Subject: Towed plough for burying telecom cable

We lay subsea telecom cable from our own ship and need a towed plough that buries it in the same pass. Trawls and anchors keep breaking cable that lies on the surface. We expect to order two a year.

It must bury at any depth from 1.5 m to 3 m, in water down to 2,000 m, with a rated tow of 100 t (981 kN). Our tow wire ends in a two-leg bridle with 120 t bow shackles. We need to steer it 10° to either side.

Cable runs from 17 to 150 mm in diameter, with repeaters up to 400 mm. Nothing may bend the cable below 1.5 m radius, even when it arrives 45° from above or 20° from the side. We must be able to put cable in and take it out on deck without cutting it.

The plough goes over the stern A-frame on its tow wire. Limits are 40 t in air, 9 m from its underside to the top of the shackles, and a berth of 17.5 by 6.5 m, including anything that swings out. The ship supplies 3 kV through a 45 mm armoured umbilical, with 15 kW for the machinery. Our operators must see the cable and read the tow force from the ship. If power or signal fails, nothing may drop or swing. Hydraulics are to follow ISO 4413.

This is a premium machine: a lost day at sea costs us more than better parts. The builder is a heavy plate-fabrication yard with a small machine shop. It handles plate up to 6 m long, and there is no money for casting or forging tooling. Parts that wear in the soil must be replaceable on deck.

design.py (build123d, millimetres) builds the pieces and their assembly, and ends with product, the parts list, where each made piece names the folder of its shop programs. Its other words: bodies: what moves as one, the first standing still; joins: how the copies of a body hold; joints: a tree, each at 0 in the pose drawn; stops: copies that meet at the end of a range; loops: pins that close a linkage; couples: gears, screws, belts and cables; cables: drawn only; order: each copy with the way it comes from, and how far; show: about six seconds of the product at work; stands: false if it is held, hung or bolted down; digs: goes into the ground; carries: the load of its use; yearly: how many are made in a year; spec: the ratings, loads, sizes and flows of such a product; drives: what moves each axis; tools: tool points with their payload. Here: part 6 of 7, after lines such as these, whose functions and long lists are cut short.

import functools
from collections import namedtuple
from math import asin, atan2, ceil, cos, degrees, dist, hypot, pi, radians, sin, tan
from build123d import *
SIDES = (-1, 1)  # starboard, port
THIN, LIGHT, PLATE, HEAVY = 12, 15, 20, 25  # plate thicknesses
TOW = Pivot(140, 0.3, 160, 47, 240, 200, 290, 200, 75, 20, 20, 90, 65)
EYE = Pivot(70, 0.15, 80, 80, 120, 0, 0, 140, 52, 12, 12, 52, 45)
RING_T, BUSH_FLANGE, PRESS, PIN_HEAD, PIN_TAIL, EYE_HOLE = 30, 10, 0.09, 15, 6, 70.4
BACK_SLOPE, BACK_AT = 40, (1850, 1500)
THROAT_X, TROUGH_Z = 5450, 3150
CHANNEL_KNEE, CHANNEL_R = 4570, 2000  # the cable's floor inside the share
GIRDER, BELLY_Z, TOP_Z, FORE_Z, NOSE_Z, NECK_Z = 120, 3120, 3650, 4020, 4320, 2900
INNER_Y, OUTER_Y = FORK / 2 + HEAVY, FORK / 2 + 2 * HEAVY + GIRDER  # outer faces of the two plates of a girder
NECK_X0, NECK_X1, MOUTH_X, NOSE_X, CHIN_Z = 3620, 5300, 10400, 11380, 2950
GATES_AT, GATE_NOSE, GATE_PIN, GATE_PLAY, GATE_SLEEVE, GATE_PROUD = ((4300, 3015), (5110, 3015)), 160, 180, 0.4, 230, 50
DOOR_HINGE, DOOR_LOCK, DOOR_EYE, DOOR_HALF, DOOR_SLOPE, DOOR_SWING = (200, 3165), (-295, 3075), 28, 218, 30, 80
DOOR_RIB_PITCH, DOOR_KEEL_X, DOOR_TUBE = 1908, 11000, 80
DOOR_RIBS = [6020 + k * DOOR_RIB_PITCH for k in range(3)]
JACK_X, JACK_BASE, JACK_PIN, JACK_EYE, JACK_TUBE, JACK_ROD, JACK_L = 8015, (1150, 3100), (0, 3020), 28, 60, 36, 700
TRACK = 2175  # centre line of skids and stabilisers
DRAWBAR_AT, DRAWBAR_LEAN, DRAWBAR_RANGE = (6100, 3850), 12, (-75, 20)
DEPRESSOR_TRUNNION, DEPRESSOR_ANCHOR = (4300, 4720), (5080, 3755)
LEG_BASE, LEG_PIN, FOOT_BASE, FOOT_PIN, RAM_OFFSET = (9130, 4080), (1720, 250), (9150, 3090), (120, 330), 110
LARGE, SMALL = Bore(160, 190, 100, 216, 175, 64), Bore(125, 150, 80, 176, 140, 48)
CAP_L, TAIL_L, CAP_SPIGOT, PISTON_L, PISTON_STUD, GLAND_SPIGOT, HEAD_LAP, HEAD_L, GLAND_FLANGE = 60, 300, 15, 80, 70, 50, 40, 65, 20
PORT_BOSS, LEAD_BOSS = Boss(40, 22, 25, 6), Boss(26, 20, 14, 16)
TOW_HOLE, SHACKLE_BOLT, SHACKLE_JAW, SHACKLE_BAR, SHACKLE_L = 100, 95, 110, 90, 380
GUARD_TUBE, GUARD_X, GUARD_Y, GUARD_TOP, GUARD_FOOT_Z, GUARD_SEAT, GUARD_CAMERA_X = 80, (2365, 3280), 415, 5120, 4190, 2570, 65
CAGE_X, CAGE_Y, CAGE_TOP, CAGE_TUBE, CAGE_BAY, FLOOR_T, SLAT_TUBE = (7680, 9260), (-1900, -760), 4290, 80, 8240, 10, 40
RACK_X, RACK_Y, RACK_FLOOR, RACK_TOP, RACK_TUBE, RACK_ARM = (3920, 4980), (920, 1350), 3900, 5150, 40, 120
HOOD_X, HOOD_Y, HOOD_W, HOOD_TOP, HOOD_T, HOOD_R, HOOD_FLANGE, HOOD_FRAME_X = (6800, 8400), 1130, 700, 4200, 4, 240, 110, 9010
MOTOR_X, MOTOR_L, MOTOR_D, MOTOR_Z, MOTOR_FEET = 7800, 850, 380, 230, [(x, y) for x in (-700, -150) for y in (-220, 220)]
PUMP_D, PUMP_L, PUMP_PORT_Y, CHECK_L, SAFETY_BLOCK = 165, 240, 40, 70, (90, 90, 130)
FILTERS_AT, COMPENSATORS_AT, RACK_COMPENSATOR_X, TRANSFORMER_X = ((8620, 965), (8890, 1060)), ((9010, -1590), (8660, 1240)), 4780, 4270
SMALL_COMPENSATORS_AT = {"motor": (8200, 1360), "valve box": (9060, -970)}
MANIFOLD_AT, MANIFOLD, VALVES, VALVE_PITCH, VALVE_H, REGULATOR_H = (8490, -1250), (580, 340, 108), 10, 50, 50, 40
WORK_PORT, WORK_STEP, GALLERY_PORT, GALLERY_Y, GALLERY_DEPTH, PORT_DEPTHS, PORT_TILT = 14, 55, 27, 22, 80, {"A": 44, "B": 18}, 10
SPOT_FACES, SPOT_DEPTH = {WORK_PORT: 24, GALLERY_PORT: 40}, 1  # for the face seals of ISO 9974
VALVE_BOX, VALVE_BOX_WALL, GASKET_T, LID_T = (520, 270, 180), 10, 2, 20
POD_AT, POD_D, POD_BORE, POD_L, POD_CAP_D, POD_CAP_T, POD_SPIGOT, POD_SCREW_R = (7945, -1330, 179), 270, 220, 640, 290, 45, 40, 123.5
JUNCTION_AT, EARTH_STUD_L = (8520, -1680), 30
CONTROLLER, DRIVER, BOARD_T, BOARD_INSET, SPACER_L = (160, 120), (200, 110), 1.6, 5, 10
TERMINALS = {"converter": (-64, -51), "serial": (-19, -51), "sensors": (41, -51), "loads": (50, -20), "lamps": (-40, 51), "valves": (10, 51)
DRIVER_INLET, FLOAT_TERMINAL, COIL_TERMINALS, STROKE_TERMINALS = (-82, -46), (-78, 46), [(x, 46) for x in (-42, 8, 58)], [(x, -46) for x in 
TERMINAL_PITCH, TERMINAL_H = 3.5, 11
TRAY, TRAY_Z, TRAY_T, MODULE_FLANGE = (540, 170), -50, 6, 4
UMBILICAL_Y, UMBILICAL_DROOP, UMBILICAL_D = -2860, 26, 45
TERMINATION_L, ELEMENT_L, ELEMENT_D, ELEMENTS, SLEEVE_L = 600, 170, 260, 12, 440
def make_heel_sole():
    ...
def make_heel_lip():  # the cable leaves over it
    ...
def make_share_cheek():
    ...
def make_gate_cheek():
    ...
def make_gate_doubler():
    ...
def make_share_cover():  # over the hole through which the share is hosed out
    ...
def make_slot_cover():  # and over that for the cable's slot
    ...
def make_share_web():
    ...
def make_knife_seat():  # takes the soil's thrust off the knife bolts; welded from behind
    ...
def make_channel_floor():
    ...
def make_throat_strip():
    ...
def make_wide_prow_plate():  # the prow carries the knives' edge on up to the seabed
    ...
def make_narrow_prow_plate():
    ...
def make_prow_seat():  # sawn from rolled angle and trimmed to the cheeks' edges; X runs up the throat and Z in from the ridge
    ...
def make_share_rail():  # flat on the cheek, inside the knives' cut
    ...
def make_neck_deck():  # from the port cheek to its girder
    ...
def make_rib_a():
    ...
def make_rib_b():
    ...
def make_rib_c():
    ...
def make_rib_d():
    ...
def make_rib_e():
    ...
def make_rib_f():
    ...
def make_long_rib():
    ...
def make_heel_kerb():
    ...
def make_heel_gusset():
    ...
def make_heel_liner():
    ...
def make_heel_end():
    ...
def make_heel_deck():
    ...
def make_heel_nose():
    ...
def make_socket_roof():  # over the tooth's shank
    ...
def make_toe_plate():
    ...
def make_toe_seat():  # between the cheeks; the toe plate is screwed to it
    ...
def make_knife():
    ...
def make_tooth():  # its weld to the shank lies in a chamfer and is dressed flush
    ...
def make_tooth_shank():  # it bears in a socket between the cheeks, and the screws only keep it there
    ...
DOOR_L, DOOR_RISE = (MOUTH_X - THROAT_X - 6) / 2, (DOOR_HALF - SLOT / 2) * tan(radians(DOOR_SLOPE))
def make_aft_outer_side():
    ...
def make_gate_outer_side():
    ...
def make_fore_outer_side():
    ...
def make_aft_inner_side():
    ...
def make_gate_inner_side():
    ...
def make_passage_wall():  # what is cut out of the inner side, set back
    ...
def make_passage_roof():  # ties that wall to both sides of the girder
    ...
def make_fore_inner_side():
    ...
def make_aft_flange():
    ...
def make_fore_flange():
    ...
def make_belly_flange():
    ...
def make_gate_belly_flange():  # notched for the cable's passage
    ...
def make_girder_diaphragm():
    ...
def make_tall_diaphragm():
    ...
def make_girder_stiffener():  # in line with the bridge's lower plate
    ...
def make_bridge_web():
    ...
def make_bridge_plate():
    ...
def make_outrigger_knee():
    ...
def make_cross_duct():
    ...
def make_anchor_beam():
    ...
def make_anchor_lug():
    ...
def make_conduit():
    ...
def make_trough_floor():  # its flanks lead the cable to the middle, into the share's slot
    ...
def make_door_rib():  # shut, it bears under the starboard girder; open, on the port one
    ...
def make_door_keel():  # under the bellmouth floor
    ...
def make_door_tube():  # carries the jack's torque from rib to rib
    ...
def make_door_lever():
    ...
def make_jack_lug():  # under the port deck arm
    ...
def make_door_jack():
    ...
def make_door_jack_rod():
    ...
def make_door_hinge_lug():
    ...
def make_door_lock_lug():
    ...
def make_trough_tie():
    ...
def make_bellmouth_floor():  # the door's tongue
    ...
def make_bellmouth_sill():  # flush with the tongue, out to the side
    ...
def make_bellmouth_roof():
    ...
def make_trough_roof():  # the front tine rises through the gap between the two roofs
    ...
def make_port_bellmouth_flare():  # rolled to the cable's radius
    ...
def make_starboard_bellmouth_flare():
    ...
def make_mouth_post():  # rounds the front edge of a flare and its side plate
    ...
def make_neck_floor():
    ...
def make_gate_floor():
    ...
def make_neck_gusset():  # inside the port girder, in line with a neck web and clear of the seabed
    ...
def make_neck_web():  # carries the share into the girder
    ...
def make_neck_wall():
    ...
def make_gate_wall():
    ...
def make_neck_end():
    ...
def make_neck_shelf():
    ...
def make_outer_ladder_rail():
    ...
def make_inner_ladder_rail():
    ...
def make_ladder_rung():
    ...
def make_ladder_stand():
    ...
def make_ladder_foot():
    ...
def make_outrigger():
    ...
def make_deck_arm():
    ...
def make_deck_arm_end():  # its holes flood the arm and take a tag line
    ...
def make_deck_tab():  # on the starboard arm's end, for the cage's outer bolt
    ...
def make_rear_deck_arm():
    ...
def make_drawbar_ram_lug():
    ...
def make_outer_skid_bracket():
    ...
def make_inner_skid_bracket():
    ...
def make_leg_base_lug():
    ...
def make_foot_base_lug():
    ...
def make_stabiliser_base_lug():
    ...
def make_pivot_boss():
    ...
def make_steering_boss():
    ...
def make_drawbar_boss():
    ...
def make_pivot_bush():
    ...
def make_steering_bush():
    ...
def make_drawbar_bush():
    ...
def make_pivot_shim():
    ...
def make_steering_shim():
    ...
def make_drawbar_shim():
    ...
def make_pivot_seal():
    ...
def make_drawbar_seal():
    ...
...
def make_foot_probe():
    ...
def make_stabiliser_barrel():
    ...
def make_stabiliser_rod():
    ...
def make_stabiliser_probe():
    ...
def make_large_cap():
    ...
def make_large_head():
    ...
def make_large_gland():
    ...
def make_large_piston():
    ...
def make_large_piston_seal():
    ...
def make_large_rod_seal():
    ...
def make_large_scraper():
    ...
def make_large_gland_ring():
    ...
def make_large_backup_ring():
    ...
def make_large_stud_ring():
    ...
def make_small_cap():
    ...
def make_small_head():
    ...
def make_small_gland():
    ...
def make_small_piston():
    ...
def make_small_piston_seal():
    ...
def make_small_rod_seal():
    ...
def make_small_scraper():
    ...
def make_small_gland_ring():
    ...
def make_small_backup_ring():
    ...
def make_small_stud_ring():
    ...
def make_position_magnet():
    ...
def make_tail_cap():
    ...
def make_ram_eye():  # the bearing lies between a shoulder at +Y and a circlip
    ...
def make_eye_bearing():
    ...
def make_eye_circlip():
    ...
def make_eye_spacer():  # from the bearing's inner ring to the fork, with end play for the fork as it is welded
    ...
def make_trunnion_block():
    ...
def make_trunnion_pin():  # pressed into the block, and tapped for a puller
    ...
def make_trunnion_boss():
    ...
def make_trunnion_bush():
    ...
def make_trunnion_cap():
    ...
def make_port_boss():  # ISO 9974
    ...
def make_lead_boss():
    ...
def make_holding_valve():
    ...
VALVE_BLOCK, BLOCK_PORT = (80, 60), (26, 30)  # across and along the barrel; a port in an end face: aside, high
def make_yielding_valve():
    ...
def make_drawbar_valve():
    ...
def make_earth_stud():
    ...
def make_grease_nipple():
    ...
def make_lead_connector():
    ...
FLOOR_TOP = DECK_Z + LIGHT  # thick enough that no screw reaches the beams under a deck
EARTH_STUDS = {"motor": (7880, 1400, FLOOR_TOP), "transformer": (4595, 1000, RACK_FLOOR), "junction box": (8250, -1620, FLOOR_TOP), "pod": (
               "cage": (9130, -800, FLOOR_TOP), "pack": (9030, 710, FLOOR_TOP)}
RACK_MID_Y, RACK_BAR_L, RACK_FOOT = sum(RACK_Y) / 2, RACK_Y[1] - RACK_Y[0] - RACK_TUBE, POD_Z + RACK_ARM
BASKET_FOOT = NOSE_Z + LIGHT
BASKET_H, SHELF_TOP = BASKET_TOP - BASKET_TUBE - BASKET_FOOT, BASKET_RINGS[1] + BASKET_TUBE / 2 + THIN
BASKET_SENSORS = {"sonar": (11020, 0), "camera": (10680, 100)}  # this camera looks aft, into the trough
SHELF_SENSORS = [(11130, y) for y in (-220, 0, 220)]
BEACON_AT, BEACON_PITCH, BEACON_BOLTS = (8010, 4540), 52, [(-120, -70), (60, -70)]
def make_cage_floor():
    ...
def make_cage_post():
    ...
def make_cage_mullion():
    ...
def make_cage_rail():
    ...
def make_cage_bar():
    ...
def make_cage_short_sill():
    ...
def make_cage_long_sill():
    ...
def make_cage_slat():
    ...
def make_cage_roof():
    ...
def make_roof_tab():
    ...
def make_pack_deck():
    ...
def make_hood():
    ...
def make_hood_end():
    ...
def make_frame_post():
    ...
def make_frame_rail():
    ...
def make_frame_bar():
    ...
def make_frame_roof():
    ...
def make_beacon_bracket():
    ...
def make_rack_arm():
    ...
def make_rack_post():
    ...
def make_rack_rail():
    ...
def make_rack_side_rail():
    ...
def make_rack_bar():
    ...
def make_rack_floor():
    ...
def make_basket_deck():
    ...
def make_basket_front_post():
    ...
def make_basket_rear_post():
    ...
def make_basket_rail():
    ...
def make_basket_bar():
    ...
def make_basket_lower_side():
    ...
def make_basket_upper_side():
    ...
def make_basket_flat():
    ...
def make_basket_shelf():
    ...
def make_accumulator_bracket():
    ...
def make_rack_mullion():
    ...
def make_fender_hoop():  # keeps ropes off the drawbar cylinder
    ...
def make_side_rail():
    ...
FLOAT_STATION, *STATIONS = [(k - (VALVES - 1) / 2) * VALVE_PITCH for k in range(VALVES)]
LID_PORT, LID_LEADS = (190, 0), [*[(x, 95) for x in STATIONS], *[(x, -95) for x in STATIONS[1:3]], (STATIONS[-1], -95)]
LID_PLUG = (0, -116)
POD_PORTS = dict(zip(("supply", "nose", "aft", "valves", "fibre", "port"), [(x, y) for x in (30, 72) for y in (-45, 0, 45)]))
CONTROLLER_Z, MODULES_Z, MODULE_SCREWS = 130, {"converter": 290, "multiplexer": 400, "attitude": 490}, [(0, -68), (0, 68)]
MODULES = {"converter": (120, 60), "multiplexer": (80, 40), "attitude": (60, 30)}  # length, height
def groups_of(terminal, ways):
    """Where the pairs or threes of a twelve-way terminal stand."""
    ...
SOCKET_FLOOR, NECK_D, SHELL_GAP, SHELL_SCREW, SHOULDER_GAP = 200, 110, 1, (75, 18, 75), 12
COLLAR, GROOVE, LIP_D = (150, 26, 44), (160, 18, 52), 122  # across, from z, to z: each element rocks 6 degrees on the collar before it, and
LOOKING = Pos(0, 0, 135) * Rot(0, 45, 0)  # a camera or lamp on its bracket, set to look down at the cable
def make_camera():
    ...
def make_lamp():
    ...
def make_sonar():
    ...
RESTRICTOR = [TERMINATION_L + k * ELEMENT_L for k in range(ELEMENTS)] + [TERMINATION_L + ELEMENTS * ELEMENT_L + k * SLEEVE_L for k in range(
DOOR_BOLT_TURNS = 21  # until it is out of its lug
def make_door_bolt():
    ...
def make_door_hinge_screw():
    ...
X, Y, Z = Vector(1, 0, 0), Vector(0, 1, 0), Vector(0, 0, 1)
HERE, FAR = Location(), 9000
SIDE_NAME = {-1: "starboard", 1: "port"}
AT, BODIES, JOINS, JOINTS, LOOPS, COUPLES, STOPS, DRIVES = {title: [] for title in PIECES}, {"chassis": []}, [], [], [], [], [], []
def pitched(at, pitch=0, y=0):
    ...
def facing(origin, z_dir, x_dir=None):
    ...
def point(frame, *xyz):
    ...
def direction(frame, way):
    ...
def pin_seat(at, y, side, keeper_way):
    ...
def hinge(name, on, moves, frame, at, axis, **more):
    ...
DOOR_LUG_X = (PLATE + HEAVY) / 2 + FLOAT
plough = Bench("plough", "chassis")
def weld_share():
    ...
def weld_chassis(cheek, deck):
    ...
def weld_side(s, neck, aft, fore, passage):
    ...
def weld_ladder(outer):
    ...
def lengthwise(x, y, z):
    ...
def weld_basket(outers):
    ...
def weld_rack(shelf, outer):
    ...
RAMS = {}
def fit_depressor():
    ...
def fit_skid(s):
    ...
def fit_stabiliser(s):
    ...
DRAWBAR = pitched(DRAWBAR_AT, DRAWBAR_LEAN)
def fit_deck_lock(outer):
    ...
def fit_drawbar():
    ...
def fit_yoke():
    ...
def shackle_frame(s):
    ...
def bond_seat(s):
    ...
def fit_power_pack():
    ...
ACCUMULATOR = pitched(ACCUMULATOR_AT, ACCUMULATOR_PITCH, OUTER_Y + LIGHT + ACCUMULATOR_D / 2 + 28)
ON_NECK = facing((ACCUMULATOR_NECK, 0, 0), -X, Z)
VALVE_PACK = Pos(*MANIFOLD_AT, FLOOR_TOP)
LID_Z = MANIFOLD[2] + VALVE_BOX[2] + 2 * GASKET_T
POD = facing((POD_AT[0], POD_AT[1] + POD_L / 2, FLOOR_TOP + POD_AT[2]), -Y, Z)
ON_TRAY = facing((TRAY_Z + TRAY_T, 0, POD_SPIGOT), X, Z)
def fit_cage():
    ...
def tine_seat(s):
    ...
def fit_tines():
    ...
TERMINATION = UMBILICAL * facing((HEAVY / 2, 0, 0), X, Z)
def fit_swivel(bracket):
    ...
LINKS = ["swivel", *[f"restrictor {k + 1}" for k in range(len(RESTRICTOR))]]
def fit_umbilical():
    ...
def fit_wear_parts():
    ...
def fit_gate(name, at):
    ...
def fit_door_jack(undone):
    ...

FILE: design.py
def fit_door():
    door = plough.aside("door", body="door")
    floors = [door.put(make_trough_floor, Pos(MOUTH_X - 1.5 * DOOR_L, 0, TROUGH_Z) * Rot(0, 0, 90))]
    floors += [door.put(make_trough_floor, Pos(MOUTH_X - DOOR_L / 2, 0, TROUGH_Z) * Rot(0, 0, 90), X, weld=floors[0])]
    lip = door.put(make_bellmouth_floor, HERE, X, weld=floors[1])
    ribs = [door.put(make_door_rib, Pos(x, 0, 0), -Z, weld=over) for x, over in zip(DOOR_RIBS, (floors[0], floors[0] + floors[1], floors[1]))]
    tubes = [door.put(make_door_tube, lengthwise(x + PLATE / 2, 0, TROUGH_Z - FLOOR_T - DOOR_TUBE / 2), -Z, weld=floor + aft + fore) for x, floor, aft, fore in zip(DOOR_RIBS, floors, ribs, ribs[1:])]
    door.put(make_door_lever, Pos(JACK_X - DOOR_LUG_X, 0, 0), -Z, weld=tubes[1])
    door.put(make_door_keel, HERE, -Z, weld=floors[1] + lip + ribs[-1])
    plough.fit(door, -Z, 1000)
    plough.steps[-1]["turn"] = {"at": [0, *DOOR_HINGE], "axis": [1, 0, 0], "angle": DOOR_SWING - 10}
    plough.put(make_door_hinge_screw, [facing((x + DOOR_LUG_X - HEAVY / 2, *DOOR_HINGE), -X) for x in DOOR_RIBS], [-60 * X, -1000 * Z])
    undone = {f"door bolt {k + 1}": 360 * DOOR_BOLT_TURNS for k in range(len(DOOR_RIBS))}
    for name, x in zip(undone, DOOR_RIBS):
        seat = facing((x - DOOR_LUG_X - HEAVY / 2, *DOOR_LOCK), -X)
        plough.within(seat, name).put(make_door_bolt, HERE, Z, 80)
        JOINTS.append({"name": name, "type": "screw", "on": "chassis", "moves": name, "at": point(seat, 0, 0, 0), "axis": direction(seat, Z), "pitch": 2.5, "range": [0, undone[name]], "comes_out": True})
    hinge("door", "chassis", "door", HERE, (DOOR_RIBS[1], *DOOR_HINGE), X, range=[0, DOOR_SWING], after=undone, holds_by=ribs[0] + ["Door bolt-1"])
    STOPS.extend({"joint": "door", "at": angle, "between": ribs[0] + [side]} for angle, side in ((0, "Gate inner side-1"), (DOOR_SWING, "Aft inner side-1")))
    fit_door_jack(undone)


def fit_sensors():
    for make, at in zip((make_sonar, make_camera), BASKET_SENSORS.values()):
        plough.put(make, Pos(*at, BASKET_FOOT) * Rot(0, 0, 180), [16 * Z, -700 * X])
    for make, at in zip((make_lamp, make_camera, make_lamp), SHELF_SENSORS):
        plough.put(make, Pos(*at, SHELF_TOP), Z, 30)


def build_plough():
    neck, aft, fore, passage = weld_chassis(*weld_share())
    shelf, bracket = zip(*[weld_side(s, neck[s], aft[s], fore[s], passage) for s in SIDES])
    weld_ladder(aft[-1])
    plough.put(make_side_rail, HERE, -Y, 300, weld=aft[-1] + fore[-1])
    plough.put(make_fender_hoop, HERE, -Y, weld=aft[-1])
    weld_rack(shelf[1], aft[1])
    weld_basket(fore[-1] + fore[1])
    fit_deck_lock(aft[1])
    fit_wear_parts()
    for name, at in zip(("aft gate", "fore gate"), GATES_AT):
        fit_gate(name, at)
    fit_door()
    fit_depressor()
    for s in SIDES:
        fit_skid(s)
        fit_stabiliser(s)
    fit_drawbar()
    fit_power_pack()
    fit_cage()
    fit_yoke()
    fit_tines()
    fit_sensors()
    fit_swivel(bracket[0])
    fit_umbilical()


build_plough()


# ---------------------------------------------------------------- hoses and cables
# Lines that share a port leave it through a swivel tee or a moulded break-out; these, the end fittings and the loom clamps are left out
CABLES = []
HOSE, MAIN_HOSE, SUCTION, PILOT, WIRE, CORD, LEAD, POWER, BRIDLE, TELECOM = 18, 24, 32, 8, 3, 6, 10, 24, 56, 40  # diameters
LANE, RISE, LOOP = Vector(14, 14, 14), 80, None  # from one line of a loom to the next; straight over a port; a corner that hangs free
OVER_BARREL = PORT_BOSS.height + PORT_L + RISE


def on(body, frame, *points):
    return [(body, (frame * Pos(*p)).position) for p in points]


def fixed(*points):
    return on("chassis", HERE, *points)


def socket(frame, at, way, rise=RISE, body="chassis"):
    """The two corners with which a line leaves a port."""
    return on(body, frame, at, Vector(at) + rise * way)


def cable(d, corners, finish="black rubber", radius=None):
    """Straights between the corners, and an arc round each. An arc that hangs free joins two links."""
    bodies, points = zip(*corners)
    ways = [(b - a).normalized() for a, b in zip(points, points[1:])]
    lengths = [(b - a).length - 5 for a, b in zip(points, points[1:])]
    wanted = [0, *[(radius or 8 * d) * tan(radians(a.get_angle(b)) / 2) + 1 for a, b in zip(ways, ways[1:])], 0]
    room = [1, *[length / max(u + v, 1) for length, u, v in zip(lengths, wanted, wanted[1:])], 1]
    backs = [back * min(1, before, after) for back, before, after in zip(wanted, room, room[1:])]
    stations = [(bodies[0], points[0], ways[0])]
    for k in range(1, len(points) - 1):
        back = backs[k] if bodies[k] else min(lengths[k - 1] - backs[k - 1], lengths[k] - backs[k + 1])
        stations += [(bodies[k] or bodies[k - 1], points[k] - back * ways[k - 1], ways[k - 1]), (bodies[k] or bodies[k + 1], points[k] + back * ways[k], ways[k])]
    stations.append((bodies[-1], points[-1], ways[-1]))
    CABLES.append({"d": d, "finish": finish, "through": [[body, [round(v, 1) for v in at], [round(v, 4) for v in way]] for body, at, way in stations if body]})


def line(d, start, trunk, end, lane=0):
    cable(d, start + [(body, at + lane * LANE) for body, at in trunk] + end[::-1])


def work_port(station, port, reach):
    return socket(VALVE_PACK, (station, MANIFOLD[1] / 2 + 36 - SPOT_DEPTH, MANIFOLD[2] - PORT_DEPTHS[port]), Y, reach)


def block_port(name, side, end=0, way=-1, rise=160):
    """A port in the valve block at the cap end (0) or the rod end (1) of a cylinder, facing along the barrel."""
    ram, frame = RAMS[name][:2]
    at = ram.size.barrel / 2 + PORT_BOSS.height + BLOCK_PORT[1], side * BLOCK_PORT[0], ram.tube_z + port_places(ram)[end] + way * VALVE_BLOCK[1] / 2
    return socket(frame, at, way * Z, rise, f"{name} barrel")


def feed_ram(name, valve, reach, trunk, lid_lead=None, crossed=False, lane=0):
    """Two hoses from a valve, and the stroke sensor's lead from the lid. Paired cylinders share a valve."""
    ram, frame = RAMS[name][:2]
    barrel, r, x = f"{name} barrel", ram.size.barrel / 2, STATIONS[valve]
    seat, ends = r + PORT_BOSS.height, [ram.tube_z + z for z in port_places(ram)]
    blocks = [ram is DRAWBAR_RAM or ram is DEPRESSOR_RAM, ram is DRAWBAR_RAM]
    for s in SIDES[ram is DEPRESSOR_RAM:]:  # each holding valve is opened by the pressure in the other hose
        (a, b), (out, back) = ends[::s], (VALVE_BLOCK[0] / 2 if block else half for block, half in zip(blocks[::s], (VALVE_FLATS / 2 - 1, VALVE_FLATS / 2)))
        y = s * (max(out, back) + 45)
        cable(PILOT, on(barrel, frame, (seat + 45, s * out, a), (seat + 45, y, a), (seat + 16, y, b), (seat + 16, s * back, b)), "stainless steel", 4 * PILOT)
    for k, (port, z) in enumerate(zip(PORT_DEPTHS, port_places(ram)[::-1 if crossed else 1])):
        line(HOSE, work_port(x, port, reach), trunk, socket(frame, (seat + PORT_L, 0, ram.tube_z + z), X, body=barrel), lane + k)
    top = LID_Z + LID_T + 40
    start = socket(VALVE_PACK, (*LID_LEADS[valve if lid_lead is None else lid_lead], top), Z, 60) + on("chassis", VALVE_PACK, (x, MANIFOLD[1] / 2 + 60 + reach, top + 60))
    cable(WIRE, on(barrel, frame * Pos(0, 0, ram.tube_z), (0, 0, CAP_SPIGOT - 16), (0, 0, LEAD_Z), (r + LEAD_BOSS.height - 14, 0, LEAD_Z)), radius=4 * WIRE)
    line(LEAD, start, trunk, socket(frame, (r + LEAD_BOSS.height + 40, 0, ram.tube_z + LEAD_Z), X, OVER_BARREL - LEAD_BOSS.height - 40, barrel), lane + 2)


def over_ram(name, z, y=0):
    """A free corner on the line along which the hoses follow a barrel."""
    ram, frame = RAMS[name][:2]
    return on(LOOP, frame, (ram.size.barrel / 2 + OVER_BARREL, y, z))


OVER, SHOULDER = FORE_Z + 30, 3870  # heights at which looms cross the chassis, in the duct, and a skid bracket
AFT_WAY = fixed((7650, -660, 3440), (7250, -500, 3560))
PORT_WAY = fixed((7700, 610, 3420), (7400, 460, 3500), (5400, 460, 3500), (5100, 740, 3500))


def across(x):
    return fixed((x, -690, OVER), (x, 640, OVER))


def feed_rams():
    riser = fixed((4440, -500, 3560)) + on(LOOP, HERE, (4440, -800, 4750)) + on("depressor barrel", RAMS["depressor"].frame, (LARGE.barrel / 2 + OVER_BARREL, 0, -60))
    feed_ram("depressor", 0, 380, AFT_WAY + riser)
    column = fixed((6300, -735, 3480)) + on(LOOP, HERE, (6550, -720, 4200)) + on("drawbar", DRAWBAR, (-300, -720, 520), (-800, -620, 950), (-830, -170, 1000), (-740, -170, 1400))
    for s, side in SIDE_NAME.items():
        port = s > 0
        climb = on("drawbar", DRAWBAR, (-730, s * 480, 1450)) + over_ram(f"{side} steering", -800)
        feed_ram(f"{side} steering", 1, 340, fixed((7650, -720, 3440)) + column + climb, 9 if port else None, port, 3 * port)
        feed_ram(f"{side} drawbar", 2, 380, fixed((8400, -660, 3990)) * port + over_ram(f"{side} drawbar", -380), 10 if port else None)
        tails = {"stabiliser": over_ram(f"{side} stabiliser", -380),
                 "leg": fixed((8750, s * (TRACK - RAM_OFFSET), SHOULDER)) + over_ram(f"{side} leg", -420),
                 "foot": fixed((8730, s * (TRACK + RAM_OFFSET), SHOULDER - 100), (8730, s * (TRACK + RAM_OFFSET), 3400)) + on(LOOP, Pos(0, s * (TRACK + RAM_OFFSET), 0), (9050, 0, 3850), (9480, 0, 3700))
                 + [(f"{side} foot barrel", at) for _, at in over_ram(f"{side} foot", 40)]}
        for valve, (part, tail) in enumerate(tails.items(), 3 if port else 6):
            x = MANIFOLD_AT[0] + STATIONS[valve]
            way = fixed((x, -655, 3820), (x + 355, -655, OVER), (x + 355, 1520, OVER), (8720, 1780, SHOULDER + 60)) if port else fixed((x, -890, SHOULDER), (x, -1750, SHOULDER))
            feed_ram(f"{side} {part}", valve, 390 if port else 150, way + tail)

def pipe_power_pack():
    pump_end = Pos(MOTOR_X + PUMP_L, HOOD_Y, FLOOR_TOP + MOTOR_Z)
    pump = [socket(pump_end, (CHECK_L, -PUMP_PORT_Y, 0), X, 100), socket(pump_end, (0, PUMP_PORT_Y, 0), X, 170)]
    gallery = [socket(VALVE_PACK, (MANIFOLD[0] / 2 + 48 - SPOT_DEPTH, s * GALLERY_Y, MANIFOLD[2] - GALLERY_DEPTH), X, rise) for s, rise in ((1, 110), (-1, 160))]
    pressure, drain, tank = (Pos(*at, FLOOR_TOP + 60) for at in (*FILTERS_AT, COMPENSATORS_AT[1]))
    safety = ACCUMULATOR * ON_NECK
    line(MAIN_HOSE, pump[0], [], socket(pressure, -58 * X, -X, 150))
    line(MAIN_HOSE, socket(pressure, 58 * X, X, 100), fixed((8780, 720, FLOOR_TOP + 60), (8940, 720, 3600), (8940, 720, OVER + 45), (8940, -1230, OVER + 45)), gallery[0])
    line(MAIN_HOSE, gallery[1], fixed((8990, -1270, OVER), (8990, 730, OVER), (9170, 730, 3750)), socket(drain, 58 * X, X, 220))
    line(MAIN_HOSE, socket(drain, 58 * Y, Y, COMPENSATORS_AT[1][1] - FILTERS_AT[1][1] - 58), [], on("chassis", tank, 145 * X))
    line(SUCTION, socket(tank, -145 * X, -X, 160), [], pump[1])
    line(MAIN_HOSE, socket(pressure, -58 * Y, -Y, 300), PORT_WAY + fixed((3720, 800, 3480)), socket(safety, SAFETY_BLOCK[2] * Z, Z, 150))
    line(LEAD, socket(pump_end, (14, -PUMP_PORT_Y - 21, 0), -Y, 120), fixed((8520, 900, 3585), (8520, 660, 3480)) + PORT_WAY + fixed((4300, 740, 3450)), socket(safety, (-SAFETY_BLOCK[0] / 2, 0, 40), -X, 90), 1)
    line(HOSE, socket(pump_end, (-90, 0, PUMP_D / 2), Z, 110), fixed((8340, 1250, 3780)), socket(tank * Rot(0, 0, -30), -145 * X, -X, 110))  # the case drain leaves at the top, so the pump stays full
    # The three compensators are one tank of 69 l, for rods that displace 51 l. The motor and the valve box each have their own clean oil.
    near, far = Pos(*COMPENSATORS_AT[0], FLOOR_TOP + 60), Pos(RACK_COMPENSATOR_X, RACK_MID_Y, RACK_FLOOR + 42)
    link = fixed((9230, 1560, FLOOR_TOP + 60))
    line(MAIN_HOSE, socket(near, 145 * Y, Y, 90), fixed((8990, -1355, OVER + 45), (8990, 680, OVER + 45), (9230, 680, 3800), (9230, 1100, FLOOR_TOP + 60)) + link, socket(tank, 145 * Y, Y, 175))
    line(MAIN_HOSE, socket(far, -145 * Y, -Y, 200), fixed((4900, 790, 3530)) + [(body, at + 2 * LANE) for body, at in PORT_WAY[:0:-1]] + fixed((7700, 640, 3380), (8500, 675, 3380), (9230, 675, 3380)) + link, socket(tank, 145 * Y, Y, 175))
    # Tank hoses of the safety block, the depressor and the drawbar, each to the nearest compensator, and the drawbar's float line
    line(HOSE, socket(safety, (0, SAFETY_BLOCK[1] / 2, 100), Y, 200), [], socket(far, -145 * Y, -Y, 200))
    over_trunnion = on("depressor barrel", RAMS["depressor"].frame, (LARGE.barrel / 2 + OVER_BARREL, 60, -60))
    line(MAIN_HOSE, block_port("depressor", 0, way=1), over_trunnion + on(LOOP, HERE, (4440, 800, 4750)) + fixed((4600, 790, 4050)), socket(far, -145 * Y, -Y, 200))
    homes = {-1: (fixed((8400, -760, 3990), (8400, -1355, 3990), (9010, -1355, 3990)), socket(near, 145 * Y, Y, 90)),
             1: (fixed((8700, 700, 3960), (9230, 700, 3900), (9230, 1100, FLOOR_TOP + 60)) + link, socket(tank, 145 * Y, Y, 175))}
    for s, (way, home) in homes.items():
        name = f"{SIDE_NAME[s]} drawbar"
        for side, d in ((-s, HOSE), (s, PILOT)):
            cable(d, [block_port(name, side, 0, 1)[0], block_port(name, side, 1)[0]], "stainless steel")
        line(MAIN_HOSE, block_port(name, -s), over_ram(name, -380) + way, home)
        line(LEAD, work_port(FLOAT_STATION, "A", 380), fixed((8400, -660, 3990)) * (s > 0) + over_ram(name, -380), block_port(name, s))
    motor_oil, box_oil = (socket(Pos(*at, FLOOR_TOP + 50), -80 * X, -X) for at in SMALL_COMPENSATORS_AT.values())
    line(LEAD, box_oil, fixed((8850, -1000, 3770)), socket(VALVE_PACK, (*LID_LEADS[-1], LID_Z + LID_T + 36), Z, 70))
    line(LEAD, motor_oil, [], socket(Pos(MOTOR_X - 170, HOOD_Y + 40, FLOOR_TOP + 450), (0, 0, 0), X, 350))


def earth():
    """Each case that holds more than 24 V has its own strap to its deck, and each bolted deck one to the frame. The umbilical's earth core ends in the junction box."""
    cases = {"motor": (Pos(MOTOR_X, HOOD_Y, FLOOR_TOP), (0, 110, MOTOR_Z), X), "transformer": (Pos(TRANSFORMER_X, RACK_MID_Y, RACK_FLOOR), (255, -80, 150), X),
             "junction box": (Pos(*JUNCTION_AT, FLOOR_TOP), (-175, 0, 150), -X), "pod": (POD, (0, 0, POD_L + POD_CAP_T + EARTH_STUD_L), Z)}
    for name, (frame, at, way) in cases.items():
        cable(CORD, socket(frame, at, way, 40) + socket(Pos(*EARTH_STUDS[name]), EARTH_STUD_L * Z, Z, 60)[::-1], "#8fae1e plastic")
    for s, name in zip(SIDES, ("cage", "pack")):
        cable(CORD, socket(bond_seat(s), EARTH_STUD_L * Z, Z, 60) + socket(Pos(*EARTH_STUDS[name]), EARTH_STUD_L * Z, Z, 90)[::-1], "#8fae1e plastic")


def wire_up():
    supply, nose, aft, valves, fibre, port = (socket(POD, (x, y, -POD_CAP_T - 55), -Z, 230) for x, y in POD_PORTS.values())
    lid = [socket(Pos(*JUNCTION_AT, FLOOR_TOP + 420), (x, y, 0), Z, rise) for x, y, rise in ((0, -50, 290), (120, 50, 275), (60, 50, 275), (-120, -50, 280))]
    transformer = [socket(Pos(TRANSFORMER_X, RACK_MID_Y, RACK_FLOOR), (x, -160, 350), -Y, 200) for x in (60, 160)]
    line(32, socket(TERMINATION, -300 * Z, -Z, 160, "swivel"), on("swivel", TERMINATION, (250, 0, -560)) + on(LOOP, HERE, (8420, UMBILICAL_Y, 4500)) + fixed((8420, -2250, 4060)), lid[0])
    line(POWER, lid[1], across(8710) + fixed((8100, 640, 3787), (8100, 1000, 3787)), socket(Pos(MOTOR_X - 170, HOOD_Y, FLOOR_TOP + 450), (0, 0, 0), X, 200))
    down = fixed((8400, 640, 3900), (8150, 630, 3430))
    line(HOSE, lid[2], across(8780) + down + PORT_WAY + fixed((4430, 775, 3530)), transformer[1], 0)
    line(14, transformer[0], fixed((4330, 775, 3500)) + PORT_WAY[::-1] + (across(8700) + down)[::-1] + fixed((8090, -700, 3530)), supply, 2)
    line(LEAD, lid[3], fixed((8100, -1500, 4050), (8000, -680, 4050)), fibre)
    line(14, valves, fixed((8150, -700, 3850), (8690, -1000, 3850)), socket(VALVE_PACK, (*LID_PORT, LID_Z + LID_T + 55), Z, 130))

    forward = fixed((8200, -730, 3560), (9300, -730, 3560), (9700, -520, 3650), (10450, -520, 3650))
    for s, way in zip(SIDES, ([], fixed((10680, -520, 4380), (10850, -520, 4380), (10830, 530, 4380)))):
        line(LEAD, nose, forward + way, socket(tine_seat(s), 70 * Z, Z, 60))

    def camera_back(frame, length, body="chassis"):
        return socket(frame * LOOKING, -length / 2 * X, -X, 90, body)

    mast = forward + fixed((10480, -520, 4450), (10500, -150, 4500))
    line(LEAD, nose, mast, socket(Pos(*BASKET_SENSORS["sonar"], BASKET_FOOT), (-75, 0, 200), -X), 2)
    line(LEAD, nose, mast, camera_back(Pos(*BASKET_SENSORS["camera"], BASKET_FOOT) * Rot(0, 0, 180), 210), 3)
    for k, (at, length) in enumerate(zip(SHELF_SENSORS, (130, 210, 130))):
        line(LEAD, nose, mast + fixed((10740, -150, 4650), (10800, -150, 5500)), camera_back(Pos(*at, SHELF_TOP), length), k)

    def pin_head(at, y, s, pivot):
        return socket(pin_seat(at, s * y, s, 0), (0, 0, pivot.keeper_t + PIN_HEAD), Z, 50)

    line(LEAD, aft, AFT_WAY + fixed((6300, -520, 3600)), pin_head(DRAWBAR_AT, OUTER_Y + RING_T, -1, TOW), 3)
    line(LEAD, aft, AFT_WAY + fixed((5060, -520, 3560), (5060, -520, 3720)), pin_head(DEPRESSOR_ANCHOR, INNER_Y, -1, EYE), 4)
    guard = fixed((4300, -530, 3470), (3750, -540, 3290), (3250, -560, 3100), (3050, -520, 3500)) + on(LOOP, HERE, (3550, -520, 4050)) + on("depressor", HERE, (2980, -400, 4130), (2750, -270, 4400), (2700, -200, 4930))
    for s, length in zip(SIDES, (210, 130)):
        line(LEAD, aft, AFT_WAY + guard, camera_back(Pos(GUARD_X[0] + GUARD_CAMERA_X, s * 130, 4720 + SLAT_TUBE / 2 + THIN) * Rot(0, 0, 180), length, "depressor"), 5 + (s > 0))

    crossing = fixed((8100, -690, 3560)) + across(8740)
    line(LEAD, port, crossing + down + PORT_WAY[:2] + fixed((6290, 460, 3500)), pin_head(DRAWBAR_AT, OUTER_Y + RING_T, 1, TOW), 1)
    line(LEAD, port, crossing + fixed((7700, 700, 4230)), socket(pitched(BEACON_AT, BEACON_PITCH, HOOD_Y - THIN / 2), (-300, -60, 0), -X, 50), 2)
    line(LEAD, port, crossing, socket(Pos(*COMPENSATORS_AT[1], FLOOR_TOP + 690), -145 * Y, -Y))
    motor_level, box_level = (Pos(*at, FLOOR_TOP + 355) for at in SMALL_COMPENSATORS_AT.values())
    line(LEAD, port, crossing + fixed((8600, 980, 3950), (8250, 1050, 3750)), socket(motor_level, -80 * Y, -Y))
    line(LEAD, aft, fixed((8200, -700, 3710), (8900, -700, 3710)), socket(box_level, 80 * Y, Y))


def bridge(d, frame, start, end, level):
    """A wire that leaves one place square to the board, crosses at this level, and comes onto the other."""
    cable(d, on("chassis", frame, start, (*start[:2], level), (*end[:2], level), end), "grey rubber", 4 * d)


def wire_pod():
    tray, top = POD * ON_TRAY, SPACER_L + BOARD_T + TERMINAL_H
    plug = {name: (CONTROLLER_Z + x, y, top) for name, (x, y) in TERMINALS.items()}
    plug |= {f"{name} unit": (z, 0, MODULES[name][1]) for name, z in MODULES_Z.items()}
    leads_to = {"supply": ["converter unit"], "valves": ["valves"], "fibre": ["multiplexer unit"], "nose": ["lamps", "cameras", "sensors", "multiplexer unit"],
                "aft": ["lamps", "cameras", "loads", "multiplexer unit"], "port": ["cameras", "loads", "sensors", "multiplexer unit"]}
    for connector, names in leads_to.items():
        x, y = POD_PORTS[connector]
        for name in names:
            level, (along, aside, _) = x - TRAY_Z - TRAY_T, plug[name]
            level_run = [(20, -y, level), (along, aside, max(level, 110))] if name != "valves" else [(along, -y, level)]
            cable(CORD, on("chassis", tray, (20 - POD_CAP_T - POD_SPIGOT, -y, level), *level_run, plug[name]), "grey rubber", 4 * CORD)
    bridge(CORD, tray, (MODULES_Z["converter"], -30, MODULES["converter"][1]), plug["converter"], 95)
    for name, level in (("multiplexer", 72), ("attitude", 80)):
        bridge(WIRE, tray, (MODULES_Z[name], -20, MODULES[name][1]), plug["serial"], level)


def wire_valve_box():
    under, coil_top = LID_Z - SPACER_L - BOARD_T - TERMINAL_H, MANIFOLD[2] + REGULATOR_H + VALVE_H - 2
    leads = [(FLOAT_STATION, -75, coil_top - REGULATOR_H), *[(x, s * 75, coil_top) for x in STATIONS for s in SIDES]]
    for coil, (x, y) in zip(leads, [FLOAT_TERMINAL, *[pair for terminal in COIL_TERMINALS for pair in groups_of(terminal, 2)]]):
        bridge(WIRE, VALVE_PACK, coil, (x, -y, under), coil_top + 25)
    *strokes, (x, y) = [three for terminal in STROKE_TERMINALS for three in groups_of(terminal, 3)]
    cable(WIRE, on("chassis", VALVE_PACK, (LID_PLUG[0], LID_PLUG[1] + 3, under - 26), (LID_PLUG[0], -y, under - 26), (x, -y, under - 26), (x, -y, under)), "grey rubber", 4 * WIRE)
    for lead, (x, y) in zip(sorted(LID_LEADS[:-1]), strokes):
        bridge(WIRE, VALVE_PACK, (*lead, LID_Z + LID_T - 14), (x, -y, under), under - 20)
    bridge(CORD, VALVE_PACK, (*LID_PORT, LID_Z), (DRIVER_INLET[0], -DRIVER_INLET[1], under), under - 32)


def rig():
    for s in SIDES:  # the lower ends of the bridle, whose apex is on the ship's tow wire
        cable(BRIDLE, on(f"{SIDE_NAME[s]} shackle", shackle_frame(s), (SHACKLE_L + SHACKLE_JAW / 2 + SHACKLE_BAR) * Z, 1100 * Z), "steel")
    stations = [("swivel", SOCKET_FLOOR), ("swivel", TERMINATION_L - 50), *[(link, z + 120) for link, z in zip(LINKS[1:-1], RESTRICTOR)], (LINKS[-2], RESTRICTOR[-1] - 50), (LINKS[-1], RESTRICTOR[-1] + GROOVE[2])]
    CABLES.append({"d": UMBILICAL_D, "finish": "#d9b84a plastic", "through": [[link, point(TERMINATION, 0, 0, z), direction(TERMINATION, Z)] for link, z in stations]})
    bed, foot = TROUGH_Z + TELECOM / 2 + 1, TELECOM / 2 + 31
    cable(TELECOM, fixed((11900, 0, 4300), (10350, 0, bed), (CHANNEL_KNEE - 8, 0, bed), (CHANNEL_KNEE - 8 - (bed - foot) / tan(radians(BACK_SLOPE)), 0, foot), (-700, 0, foot)), radius=CHANNEL_R + TELECOM / 2)


feed_rams()
pipe_power_pack()
earth()
wire_up()
wire_pod()
wire_valve_box()
rig()

if __name__ == "__main__":
    assembly = Compound(children=[
        *[at * make_heel_sole() for at in AT["Heel sole"]],  # Heel sole
        *[at * make_heel_lip() for at in AT["Heel lip"]],  # Heel lip
        *[at * make_share_cheek() for at in AT["Share cheek"]],  # Share cheek
        *[at * make_gate_cheek() for at in AT["Gate cheek"]],  # Gate cheek
        *[at * make_gate_doubler() for at in AT["Gate doubler"]],  # Gate doubler
        *[at * make_share_cover() for at in AT["Share cover"]],  # Share cover
        *[at * make_slot_cover() for at in AT["Slot cover"]],  # Slot cover
        *[at * make_share_web() for at in AT["Share web"]],  # Share web
        *[at * make_knife_seat() for at in AT["Knife seat"]],  # Knife seat
        *[at * make_channel_floor() for at in AT["Channel floor"]],  # Channel floor
        *[at * make_throat_strip() for at in AT["Throat strip"]],  # Throat strip
        *[at * make_wide_prow_plate() for at in AT["Wide prow plate"]],  # Wide prow plate
        *[at * make_narrow_prow_plate() for at in AT["Narrow prow plate"]],  # Narrow prow plate
        *[at * make_prow_seat() for at in AT["Prow seat"]],  # Prow seat
        *[at * make_share_rail() for at in AT["Share rail"]],  # Share rail
        *[at * make_neck_deck() for at in AT["Neck deck"]],  # Neck deck
        *[at * make_rib_a() for at in AT["Rib a"]],  # Rib a
        *[at * make_rib_b() for at in AT["Rib b"]],  # Rib b
        *[at * make_rib_c() for at in AT["Rib c"]],  # Rib c
        *[at * make_rib_d() for at in AT["Rib d"]],  # Rib d
        *[at * make_rib_e() for at in AT["Rib e"]],  # Rib e
        *[at * make_rib_f() for at in AT["Rib f"]],  # Rib f
        *[at * make_long_rib() for at in AT["Long rib"]],  # Long rib
        *[at * make_heel_kerb() for at in AT["Heel kerb"]],  # Heel kerb
        *[at * make_heel_gusset() for at in AT["Heel gusset"]],  # Heel gusset
        *[at * make_heel_liner() for at in AT["Heel liner"]],  # Heel liner
        *[at * make_heel_end() for at in AT["Heel end"]],  # Heel end
        *[at * make_heel_deck() for at in AT["Heel deck"]],  # Heel deck
        *[at * make_heel_nose() for at in AT["Heel nose"]],  # Heel nose
        *[at * make_socket_roof() for at in AT["Socket roof"]],  # Socket roof
        *[at * make_toe_plate() for at in AT["Toe plate"]],  # Toe plate
        *[at * make_toe_seat() for at in AT["Toe seat"]],  # Toe seat
        *[at * make_knife() for at in AT["Knife"]],  # Knife
        *[at * make_tooth() for at in AT["Tooth"]],  # Tooth
        *[at * make_tooth_shank() for at in AT["Tooth shank"]],  # Tooth shank
        *[at * make_aft_outer_side() for at in AT["Aft outer side"]],  # Aft outer side
        *[at * make_gate_outer_side() for at in AT["Gate outer side"]],  # Gate outer side
        *[at * make_fore_outer_side() for at in AT["Fore outer side"]],  # Fore outer side
        *[at * make_aft_inner_side() for at in AT["Aft inner side"]],  # Aft inner side
        *[at * make_gate_inner_side() for at in AT["Gate inner side"]],  # Gate inner side
        *[at * make_passage_wall() for at in AT["Passage wall"]],  # Passage wall
        *[at * make_passage_roof() for at in AT["Passage roof"]],  # Passage roof
        *[at * make_fore_inner_side() for at in AT["Fore inner side"]],  # Fore inner side
        *[at * make_aft_flange() for at in AT["Aft flange"]],  # Aft flange
        *[at * make_fore_flange() for at in AT["Fore flange"]],  # Fore flange
        *[at * make_belly_flange() for at in AT["Belly flange"]],  # Belly flange
        *[at * make_gate_belly_flange() for at in AT["Gate belly flange"]],  # Gate belly flange
        *[at * make_girder_diaphragm() for at in AT["Girder diaphragm"]],  # Girder diaphragm
        *[at * make_tall_diaphragm() for at in AT["Tall diaphragm"]],  # Tall diaphragm
        *[at * make_girder_stiffener() for at in AT["Girder stiffener"]],  # Girder stiffener
        *[at * make_bridge_web() for at in AT["Bridge web"]],  # Bridge web
        *[at * make_bridge_plate() for at in AT["Bridge plate"]],  # Bridge plate
        *[at * make_outrigger_knee() for at in AT["Outrigger knee"]],  # Outrigger knee
        *[at * make_cross_duct() for at in AT["Cross duct"]],  # Cross duct
        *[at * make_anchor_beam() for at in AT["Anchor beam"]],  # Anchor beam
        *[at * make_anchor_lug() for at in AT["Anchor lug"]],  # Anchor lug
        *[at * make_conduit() for at in AT["Conduit"]],  # Conduit
        *[at * make_trough_floor() for at in AT["Trough floor"]],  # Trough floor
        *[at * make_door_rib() for at in AT["Door rib"]],  # Door rib
        *[at * make_door_keel() for at in AT["Door keel"]],  # Door keel
        *[at * make_door_tube() for at in AT["Door tube"]],  # Door tube
        *[at * make_door_lever() for at in AT["Door lever"]],  # Door lever
        *[at * make_jack_lug() for at in AT["Jack lug"]],  # Jack lug
        *[at * make_door_jack() for at in AT["Door jack"]],  # Door jack
        *[at * make_door_jack_rod() for at in AT["Door jack rod"]],  # Door jack rod
        *[at * make_door_hinge_lug() for at in AT["Door hinge lug"]],  # Door hinge lug
        *[at * make_door_lock_lug() for at in AT["Door lock lug"]],  # Door lock lug
        *[at * make_trough_tie() for at in AT["Trough tie"]],  # Trough tie
        *[at * make_bellmouth_floor() for at in AT["Bellmouth floor"]],  # Bellmouth floor
        *[at * make_bellmouth_sill() for at in AT["Bellmouth sill"]],  # Bellmouth sill
        *[at * make_bellmouth_roof() for at in AT["Bellmouth roof"]],  # Bellmouth roof
        *[at * make_trough_roof() for at in AT["Trough roof"]],  # Trough roof
        *[at * make_port_bellmouth_flare() for at in AT["Port bellmouth flare"]],  # Port bellmouth flare
        *[at * make_starboard_bellmouth_flare() for at in AT["Starboard bellmouth flare"]],  # Starboard bellmouth flare
        *[at * make_mouth_post() for at in AT["Mouth post"]],  # Mouth post
        *[at * make_neck_floor() for at in AT["Neck floor"]],  # Neck floor
        *[at * make_gate_floor() for at in AT["Gate floor"]],  # Gate floor
        *[at * make_neck_gusset() for at in AT["Neck gusset"]],  # Neck gusset
        *[at * make_neck_web() for at in AT["Neck web"]],  # Neck web
        *[at * make_neck_wall() for at in AT["Neck wall"]],  # Neck wall
        *[at * make_gate_wall() for at in AT["Gate wall"]],  # Gate wall
        *[at * make_neck_end() for at in AT["Neck end"]],  # Neck end
        *[at * make_neck_shelf() for at in AT["Neck shelf"]],  # Neck shelf
        *[at * make_outer_ladder_rail() for at in AT["Outer ladder rail"]],  # Outer ladder rail
        *[at * make_inner_ladder_rail() for at in AT["Inner ladder rail"]],  # Inner ladder rail
        *[at * make_ladder_rung() for at in AT["Ladder rung"]],  # Ladder rung
        *[at * make_ladder_stand() for at in AT["Ladder stand"]],  # Ladder stand
        *[at * make_ladder_foot() for at in AT["Ladder foot"]],  # Ladder foot
        *[at * make_outrigger() for at in AT["Outrigger"]],  # Outrigger
        *[at * make_deck_arm() for at in AT["Deck arm"]],  # Deck arm
        *[at * make_deck_arm_end() for at in AT["Deck arm end"]],  # Deck arm end
        *[at * make_deck_tab() for at in AT["Deck tab"]],  # Deck tab
        *[at * make_rear_deck_arm() for at in AT["Rear deck arm"]],  # Rear deck arm
        *[at * make_drawbar_ram_lug() for at in AT["Drawbar ram lug"]],  # Drawbar ram lug
        *[at * make_outer_skid_bracket() for at in AT["Outer skid bracket"]],  # Outer skid bracket
        *[at * make_inner_skid_bracket() for at in AT["Inner skid bracket"]],  # Inner skid bracket
        *[at * make_leg_base_lug() for at in AT["Leg base lug"]],  # Leg base lug
        *[at * make_foot_base_lug() for at in AT["Foot base lug"]],  # Foot base lug
        *[at * make_stabiliser_base_lug() for at in AT["Stabiliser base lug"]],  # Stabiliser base lug
        *[at * make_pivot_boss() for at in AT["Pivot boss"]],  # Pivot boss
        *[at * make_steering_boss() for at in AT["Steering boss"]],  # Steering boss
        *[at * make_drawbar_boss() for at in AT["Drawbar boss"]],  # Drawbar boss
        *[at * make_pivot_bush() for at in AT["Pivot bush"]],  # Pivot bush
        *[at * make_steering_bush() for at in AT["Steering bush"]],  # Steering bush
        *[at * make_drawbar_bush() for at in AT["Drawbar bush"]],  # Drawbar bush
        *[at * make_pivot_shim() for at in AT["Pivot shim"]],  # Pivot shim
        *[at * make_steering_shim() for at in AT["Steering shim"]],  # Steering shim
        *[at * make_drawbar_shim() for at in AT["Drawbar shim"]],  # Drawbar shim
        *[at * make_pivot_seal() for at in AT["Pivot seal"]],  # Pivot seal
        *[at * make_drawbar_seal() for at in AT["Drawbar seal"]],  # Drawbar seal
        *[at * make_steering_seal() for at in AT["Steering seal"]],  # Steering seal
        *[at * make_pivot_ring() for at in AT["Pivot ring"]],  # Pivot ring
        *[at * make_tow_ring() for at in AT["Tow ring"]],  # Tow ring
        *[at * make_steering_rear_ring() for at in AT["Steering rear ring"]],  # Steering rear ring
        *[at * make_steering_front_ring() for at in AT["Steering front ring"]],  # Steering front ring
        *[at * make_pivot_pin() for at in AT["Pivot pin"]],  # Pivot pin
        *[at * make_steering_pin() for at in AT["Steering pin"]],  # Steering pin
        *[at * make_tow_load_pin() for at in AT["Tow load pin"]],  # Tow load pin
        *[at * make_depressor_load_pin() for at in AT["Depressor load pin"]],  # Depressor load pin
        *[at * make_long_ram_pin() for at in AT["Long ram pin"]],  # Long ram pin
        *[at * make_short_ram_pin() for at in AT["Short ram pin"]],  # Short ram pin
        *[at * make_gate_pin() for at in AT["Gate pin"]],  # Gate pin
        *[at * make_pivot_keeper() for at in AT["Pivot keeper"]],  # Pivot keeper
        *[at * make_tow_keeper() for at in AT["Tow keeper"]],  # Tow keeper
        *[at * make_steering_keeper() for at in AT["Steering keeper"]],  # Steering keeper
        *[at * make_ram_keeper() for at in AT["Ram keeper"]],  # Ram keeper
        *[at * make_gate_keeper() for at in AT["Gate keeper"]],  # Gate keeper
        *[at * make_gate_nut() for at in AT["Gate nut"]],  # Gate nut
        *[at * make_gate_sleeve() for at in AT["Gate sleeve"]],  # Gate sleeve
        *[at * make_short_sleeve() for at in AT["Short sleeve"]],  # Short sleeve
        *[at * make_middle_sleeve() for at in AT["Middle sleeve"]],  # Middle sleeve
        *[at * make_long_sleeve() for at in AT["Long sleeve"]],  # Long sleeve
        *[at * make_leg_web() for at in AT["Leg web"]],  # Leg web
        *[at * make_leg_flange() for at in AT["Leg flange"]],  # Leg flange
        *[at * make_leg_bulkhead() for at in AT["Leg bulkhead"]],  # Leg bulkhead
        *[at * make_leg_lug() for at in AT["Leg lug"]],  # Leg lug
        *[at * make_skid_sole() for at in AT["Skid sole"]],  # Skid sole
        *[at * make_skid_keel() for at in AT["Skid keel"]],  # Skid keel
        *[at * make_skid_rim() for at in AT["Skid rim"]],  # Skid rim
        *[at * make_skid_side_deck() for at in AT["Skid side deck"]],  # Skid side deck
        *[at * make_skid_deck() for at in AT["Skid deck"]],  # Skid deck
        *[at * make_skid_bulkhead() for at in AT["Skid bulkhead"]],  # Skid bulkhead
        *[at * make_skid_lug() for at in AT["Skid lug"]],  # Skid lug
        *[at * make_stabiliser_sole() for at in AT["Stabiliser sole"]],  # Stabiliser sole
        *[at * make_stabiliser_deck() for at in AT["Stabiliser deck"]],  # Stabiliser deck
        *[at * make_stabiliser_web() for at in AT["Stabiliser web"]],  # Stabiliser web
        *[at * make_stabiliser_rim() for at in AT["Stabiliser rim"]],  # Stabiliser rim
        *[at * make_stabiliser_cheek() for at in AT["Stabiliser cheek"]],  # Stabiliser cheek
        *[at * make_stabiliser_tail() for at in AT["Stabiliser tail"]],  # Stabiliser tail
        *[at * make_stabiliser_fin() for at in AT["Stabiliser fin"]],  # Stabiliser fin
        *[at * make_stabiliser_bulkhead() for at in AT["Stabiliser bulkhead"]],  # Stabiliser bulkhead
        *[at * make_stabiliser_lug() for at in AT["Stabiliser lug"]],  # Stabiliser lug
        *[at * make_depressor_blade() for at in AT["Depressor blade"]],  # Depressor blade
        *[at * make_depressor_liner() for at in AT["Depressor liner"]],  # Depressor liner
        *[at * make_depressor_tail_strip() for at in AT["Depressor tail strip"]],  # Depressor tail strip
        *[at * make_depressor_back() for at in AT["Depressor back"]],  # Depressor back
        *[at * make_depressor_lifting_eye() for at in AT["Depressor lifting eye"]],  # Depressor lifting eye
        *[at * make_depressor_horn() for at in AT["Depressor horn"]],  # Depressor horn
        *[at * make_horn_spacer() for at in AT["Horn spacer"]],  # Horn spacer
        *[at * make_guard_cross_tube() for at in AT["Guard cross tube"]],  # Guard cross tube
        *[at * make_guard_rail() for at in AT["Guard rail"]],  # Guard rail
        *[at * make_guard_bar() for at in AT["Guard bar"]],  # Guard bar
        *[at * make_guard_slat() for at in AT["Guard slat"]],  # Guard slat
        *[at * make_guard_rung() for at in AT["Guard rung"]],  # Guard rung
        *[at * make_guard_front_post() for at in AT["Guard front post"]],  # Guard front post
        *[at * make_guard_rear_post() for at in AT["Guard rear post"]],  # Guard rear post
        *[at * make_guard_strut() for at in AT["Guard strut"]],  # Guard strut
        *[at * make_guard_brace() for at in AT["Guard brace"]],  # Guard brace
        *[at * make_guard_camera_plate() for at in AT["Guard camera plate"]],  # Guard camera plate
        *[at * make_column_side() for at in AT["Column side"]],  # Column side
        *[at * make_outer_column_doubler() for at in AT["Outer column doubler"]],  # Outer column doubler
        *[at * make_inner_column_doubler() for at in AT["Inner column doubler"]],  # Inner column doubler
        *[at * make_column_back() for at in AT["Column back"]],  # Column back
        *[at * make_column_face() for at in AT["Column face"]],  # Column face
        *[at * make_column_rib() for at in AT["Column rib"]],  # Column rib
        *[at * make_column_cap() for at in AT["Column cap"]],  # Column cap
        *[at * make_column_foot() for at in AT["Column foot"]],  # Column foot
        *[at * make_crank_beam() for at in AT["Crank beam"]],  # Crank beam
        *[at * make_crank_plate() for at in AT["Crank plate"]],  # Crank plate
        *[at * make_steering_bracket() for at in AT["Steering bracket"]],  # Steering bracket
        *[at * make_lock_guide() for at in AT["Lock guide"]],  # Lock guide
        *[at * make_lock_bolt() for at in AT["Lock bolt"]],  # Lock bolt
        *[at * make_lock_lug() for at in AT["Lock lug"]],  # Lock lug
        *[at * make_drawbar_buffer() for at in AT["Drawbar buffer"]],  # Drawbar buffer
        *[at * make_buffer_washer() for at in AT["Buffer washer"]],  # Buffer washer
        *[at * make_yoke_rear() for at in AT["Yoke rear"]],  # Yoke rear
        *[at * make_yoke_front() for at in AT["Yoke front"]],  # Yoke front
        *[at * make_yoke_top() for at in AT["Yoke top"]],  # Yoke top
        *[at * make_arm_floor() for at in AT["Arm floor"]],  # Arm floor
        *[at * make_arm_root() for at in AT["Arm root"]],  # Arm root
        *[at * make_steering_lug() for at in AT["Steering lug"]],  # Steering lug
        *[at * make_arm_outer_wall() for at in AT["Arm outer wall"]],  # Arm outer wall
        *[at * make_arm_inner_wall() for at in AT["Arm inner wall"]],  # Arm inner wall

        *[at * make_arm_tip() for at in AT["Arm tip"]],  # Arm tip
        *[at * make_tow_lug() for at in AT["Tow lug"]],  # Tow lug
        *[at * make_tow_lug_cheek() for at in AT["Tow lug cheek"]],  # Tow lug cheek
        *[at * make_yoke_shield() for at in AT["Yoke shield"]],  # Yoke shield
        *[at * make_shield_rib() for at in AT["Shield rib"]],  # Shield rib
        *[at * make_shackle_bow() for at in AT["Shackle bow"]],  # Shackle bow
        *[at * make_shackle_pin() for at in AT["Shackle pin"]],  # Shackle pin
        *[at * make_drawbar_barrel() for at in AT["Drawbar barrel"]],  # Drawbar barrel
        *[at * make_drawbar_rod() for at in AT["Drawbar rod"]],  # Drawbar rod
        *[at * make_drawbar_probe() for at in AT["Drawbar probe"]],  # Drawbar probe
        *[at * make_steering_barrel() for at in AT["Steering barrel"]],  # Steering barrel
        *[at * make_steering_rod() for at in AT["Steering rod"]],  # Steering rod
        *[at * make_steering_probe() for at in AT["Steering probe"]],  # Steering probe
        *[at * make_depressor_barrel() for at in AT["Depressor barrel"]],  # Depressor barrel
        *[at * make_depressor_rod() for at in AT["Depressor rod"]],  # Depressor rod
        *[at * make_depressor_probe() for at in AT["Depressor probe"]],  # Depressor probe
        *[at * make_leg_barrel() for at in AT["Leg barrel"]],  # Leg barrel
        *[at * make_leg_rod() for at in AT["Leg rod"]],  # Leg rod
        *[at * make_leg_probe() for at in AT["Leg probe"]],  # Leg probe
        *[at * make_foot_barrel() for at in AT["Foot barrel"]],  # Foot barrel
        *[at * make_foot_rod() for at in AT["Foot rod"]],  # Foot rod
        *[at * make_foot_probe() for at in AT["Foot probe"]],  # Foot probe
        *[at * make_stabiliser_barrel() for at in AT["Stabiliser barrel"]],  # Stabiliser barrel
        *[at * make_stabiliser_rod() for at in AT["Stabiliser rod"]],  # Stabiliser rod
        *[at * make_stabiliser_probe() for at in AT["Stabiliser probe"]],  # Stabiliser probe
        *[at * make_large_cap() for at in AT["Large cap"]],  # Large cap
        *[at * make_large_head() for at in AT["Large head"]],  # Large head
        *[at * make_large_gland() for at in AT["Large gland"]],  # Large gland
        *[at * make_large_piston() for at in AT["Large piston"]],  # Large piston
        *[at * make_large_piston_seal() for at in AT["Large piston seal"]],  # Large piston seal
        *[at * make_large_rod_seal() for at in AT["Large rod seal"]],  # Large rod seal
        *[at * make_large_scraper() for at in AT["Large scraper"]],  # Large scraper
        *[at * make_large_gland_ring() for at in AT["Large gland ring"]],  # Large gland ring
        *[at * make_large_backup_ring() for at in AT["Large backup ring"]],  # Large backup ring
        *[at * make_large_stud_ring() for at in AT["Large stud ring"]],  # Large stud ring
        *[at * make_small_cap() for at in AT["Small cap"]],  # Small cap
        *[at * make_small_head() for at in AT["Small head"]],  # Small head
        *[at * make_small_gland() for at in AT["Small gland"]],  # Small gland
        *[at * make_small_piston() for at in AT["Small piston"]],  # Small piston
        *[at * make_small_piston_seal() for at in AT["Small piston seal"]],  # Small piston seal
        *[at * make_small_rod_seal() for at in AT["Small rod seal"]],  # Small rod seal
        *[at * make_small_scraper() for at in AT["Small scraper"]],  # Small scraper
        *[at * make_small_gland_ring() for at in AT["Small gland ring"]],  # Small gland ring
        *[at * make_small_backup_ring() for at in AT["Small backup ring"]],  # Small backup ring
        *[at * make_small_stud_ring() for at in AT["Small stud ring"]],  # Small stud ring
        *[at * make_position_magnet() for at in AT["Position magnet"]],  # Position magnet
        *[at * make_tail_cap() for at in AT["Tail cap"]],  # Tail cap
        *[at * make_ram_eye() for at in AT["Ram eye"]],  # Ram eye
        *[at * make_eye_bearing() for at in AT["Eye bearing"]],  # Eye bearing
        *[at * make_eye_circlip() for at in AT["Eye circlip"]],  # Eye circlip
        *[at * make_eye_spacer() for at in AT["Eye spacer"]],  # Eye spacer
        *[at * make_trunnion_block() for at in AT["Trunnion block"]],  # Trunnion block
        *[at * make_trunnion_pin() for at in AT["Trunnion pin"]],  # Trunnion pin
        *[at * make_trunnion_boss() for at in AT["Trunnion boss"]],  # Trunnion boss
        *[at * make_trunnion_bush() for at in AT["Trunnion bush"]],  # Trunnion bush
        *[at * make_trunnion_cap() for at in AT["Trunnion cap"]],  # Trunnion cap
        *[at * make_port_boss() for at in AT["Port boss"]],  # Port boss
        *[at * make_lead_boss() for at in AT["Lead boss"]],  # Lead boss
        *[at * make_holding_valve() for at in AT["Holding valve"]],  # Holding valve
        *[at * make_yielding_valve() for at in AT["Yielding valve"]],  # Yielding valve
        *[at * make_drawbar_valve() for at in AT["Drawbar valve"]],  # Drawbar valve
        *[at * make_earth_stud() for at in AT["Earth stud"]],  # Earth stud
        *[at * make_grease_nipple() for at in AT["Grease nipple"]],  # Grease nipple
        *[at * make_lead_connector() for at in AT["Lead connector"]],  # Lead connector
        *[at * make_cage_floor() for at in AT["Cage floor"]],  # Cage floor
        *[at * make_cage_post() for at in AT["Cage post"]],  # Cage post
        *[at * make_cage_mullion() for at in AT["Cage mullion"]],  # Cage mullion
        *[at * make_cage_rail() for at in AT["Cage rail"]],  # Cage rail
        *[at * make_cage_bar() for at in AT["Cage bar"]],  # Cage bar
        *[at * make_cage_short_sill() for at in AT["Cage short sill"]],  # Cage short sill
        *[at * make_cage_long_sill() for at in AT["Cage long sill"]],  # Cage long sill
        *[at * make_cage_slat() for at in AT["Cage slat"]],  # Cage slat
        *[at * make_cage_roof() for at in AT["Cage roof"]],  # Cage roof
        *[at * make_roof_tab() for at in AT["Roof tab"]],  # Roof tab
        *[at * make_pack_deck() for at in AT["Pack deck"]],  # Pack deck
        *[at * make_hood() for at in AT["Hood"]],  # Hood
        *[at * make_hood_end() for at in AT["Hood end"]],  # Hood end
        *[at * make_frame_post() for at in AT["Frame post"]],  # Frame post
        *[at * make_frame_rail() for at in AT["Frame rail"]],  # Frame rail
        *[at * make_frame_bar() for at in AT["Frame bar"]],  # Frame bar
        *[at * make_frame_roof() for at in AT["Frame roof"]],  # Frame roof
        *[at * make_beacon_bracket() for at in AT["Beacon bracket"]],  # Beacon bracket
        *[at * make_rack_arm() for at in AT["Rack arm"]],  # Rack arm
        *[at * make_rack_post() for at in AT["Rack post"]],  # Rack post
        *[at * make_rack_rail() for at in AT["Rack rail"]],  # Rack rail
        *[at * make_rack_side_rail() for at in AT["Rack side rail"]],  # Rack side rail
        *[at * make_rack_bar() for at in AT["Rack bar"]],  # Rack bar
        *[at * make_rack_floor() for at in AT["Rack floor"]],  # Rack floor
        *[at * make_basket_deck() for at in AT["Basket deck"]],  # Basket deck
        *[at * make_basket_front_post() for at in AT["Basket front post"]],  # Basket front post
        *[at * make_basket_rear_post() for at in AT["Basket rear post"]],  # Basket rear post
        *[at * make_basket_rail() for at in AT["Basket rail"]],  # Basket rail
        *[at * make_basket_bar() for at in AT["Basket bar"]],  # Basket bar
        *[at * make_basket_lower_side() for at in AT["Basket lower side"]],  # Basket lower side
        *[at * make_basket_upper_side() for at in AT["Basket upper side"]],  # Basket upper side
        *[at * make_basket_flat() for at in AT["Basket flat"]],  # Basket flat
        *[at * make_basket_shelf() for at in AT["Basket shelf"]],  # Basket shelf
        *[at * make_accumulator_bracket() for at in AT["Accumulator bracket"]],  # Accumulator bracket
        *[at * make_rack_mullion() for at in AT["Rack mullion"]],  # Rack mullion
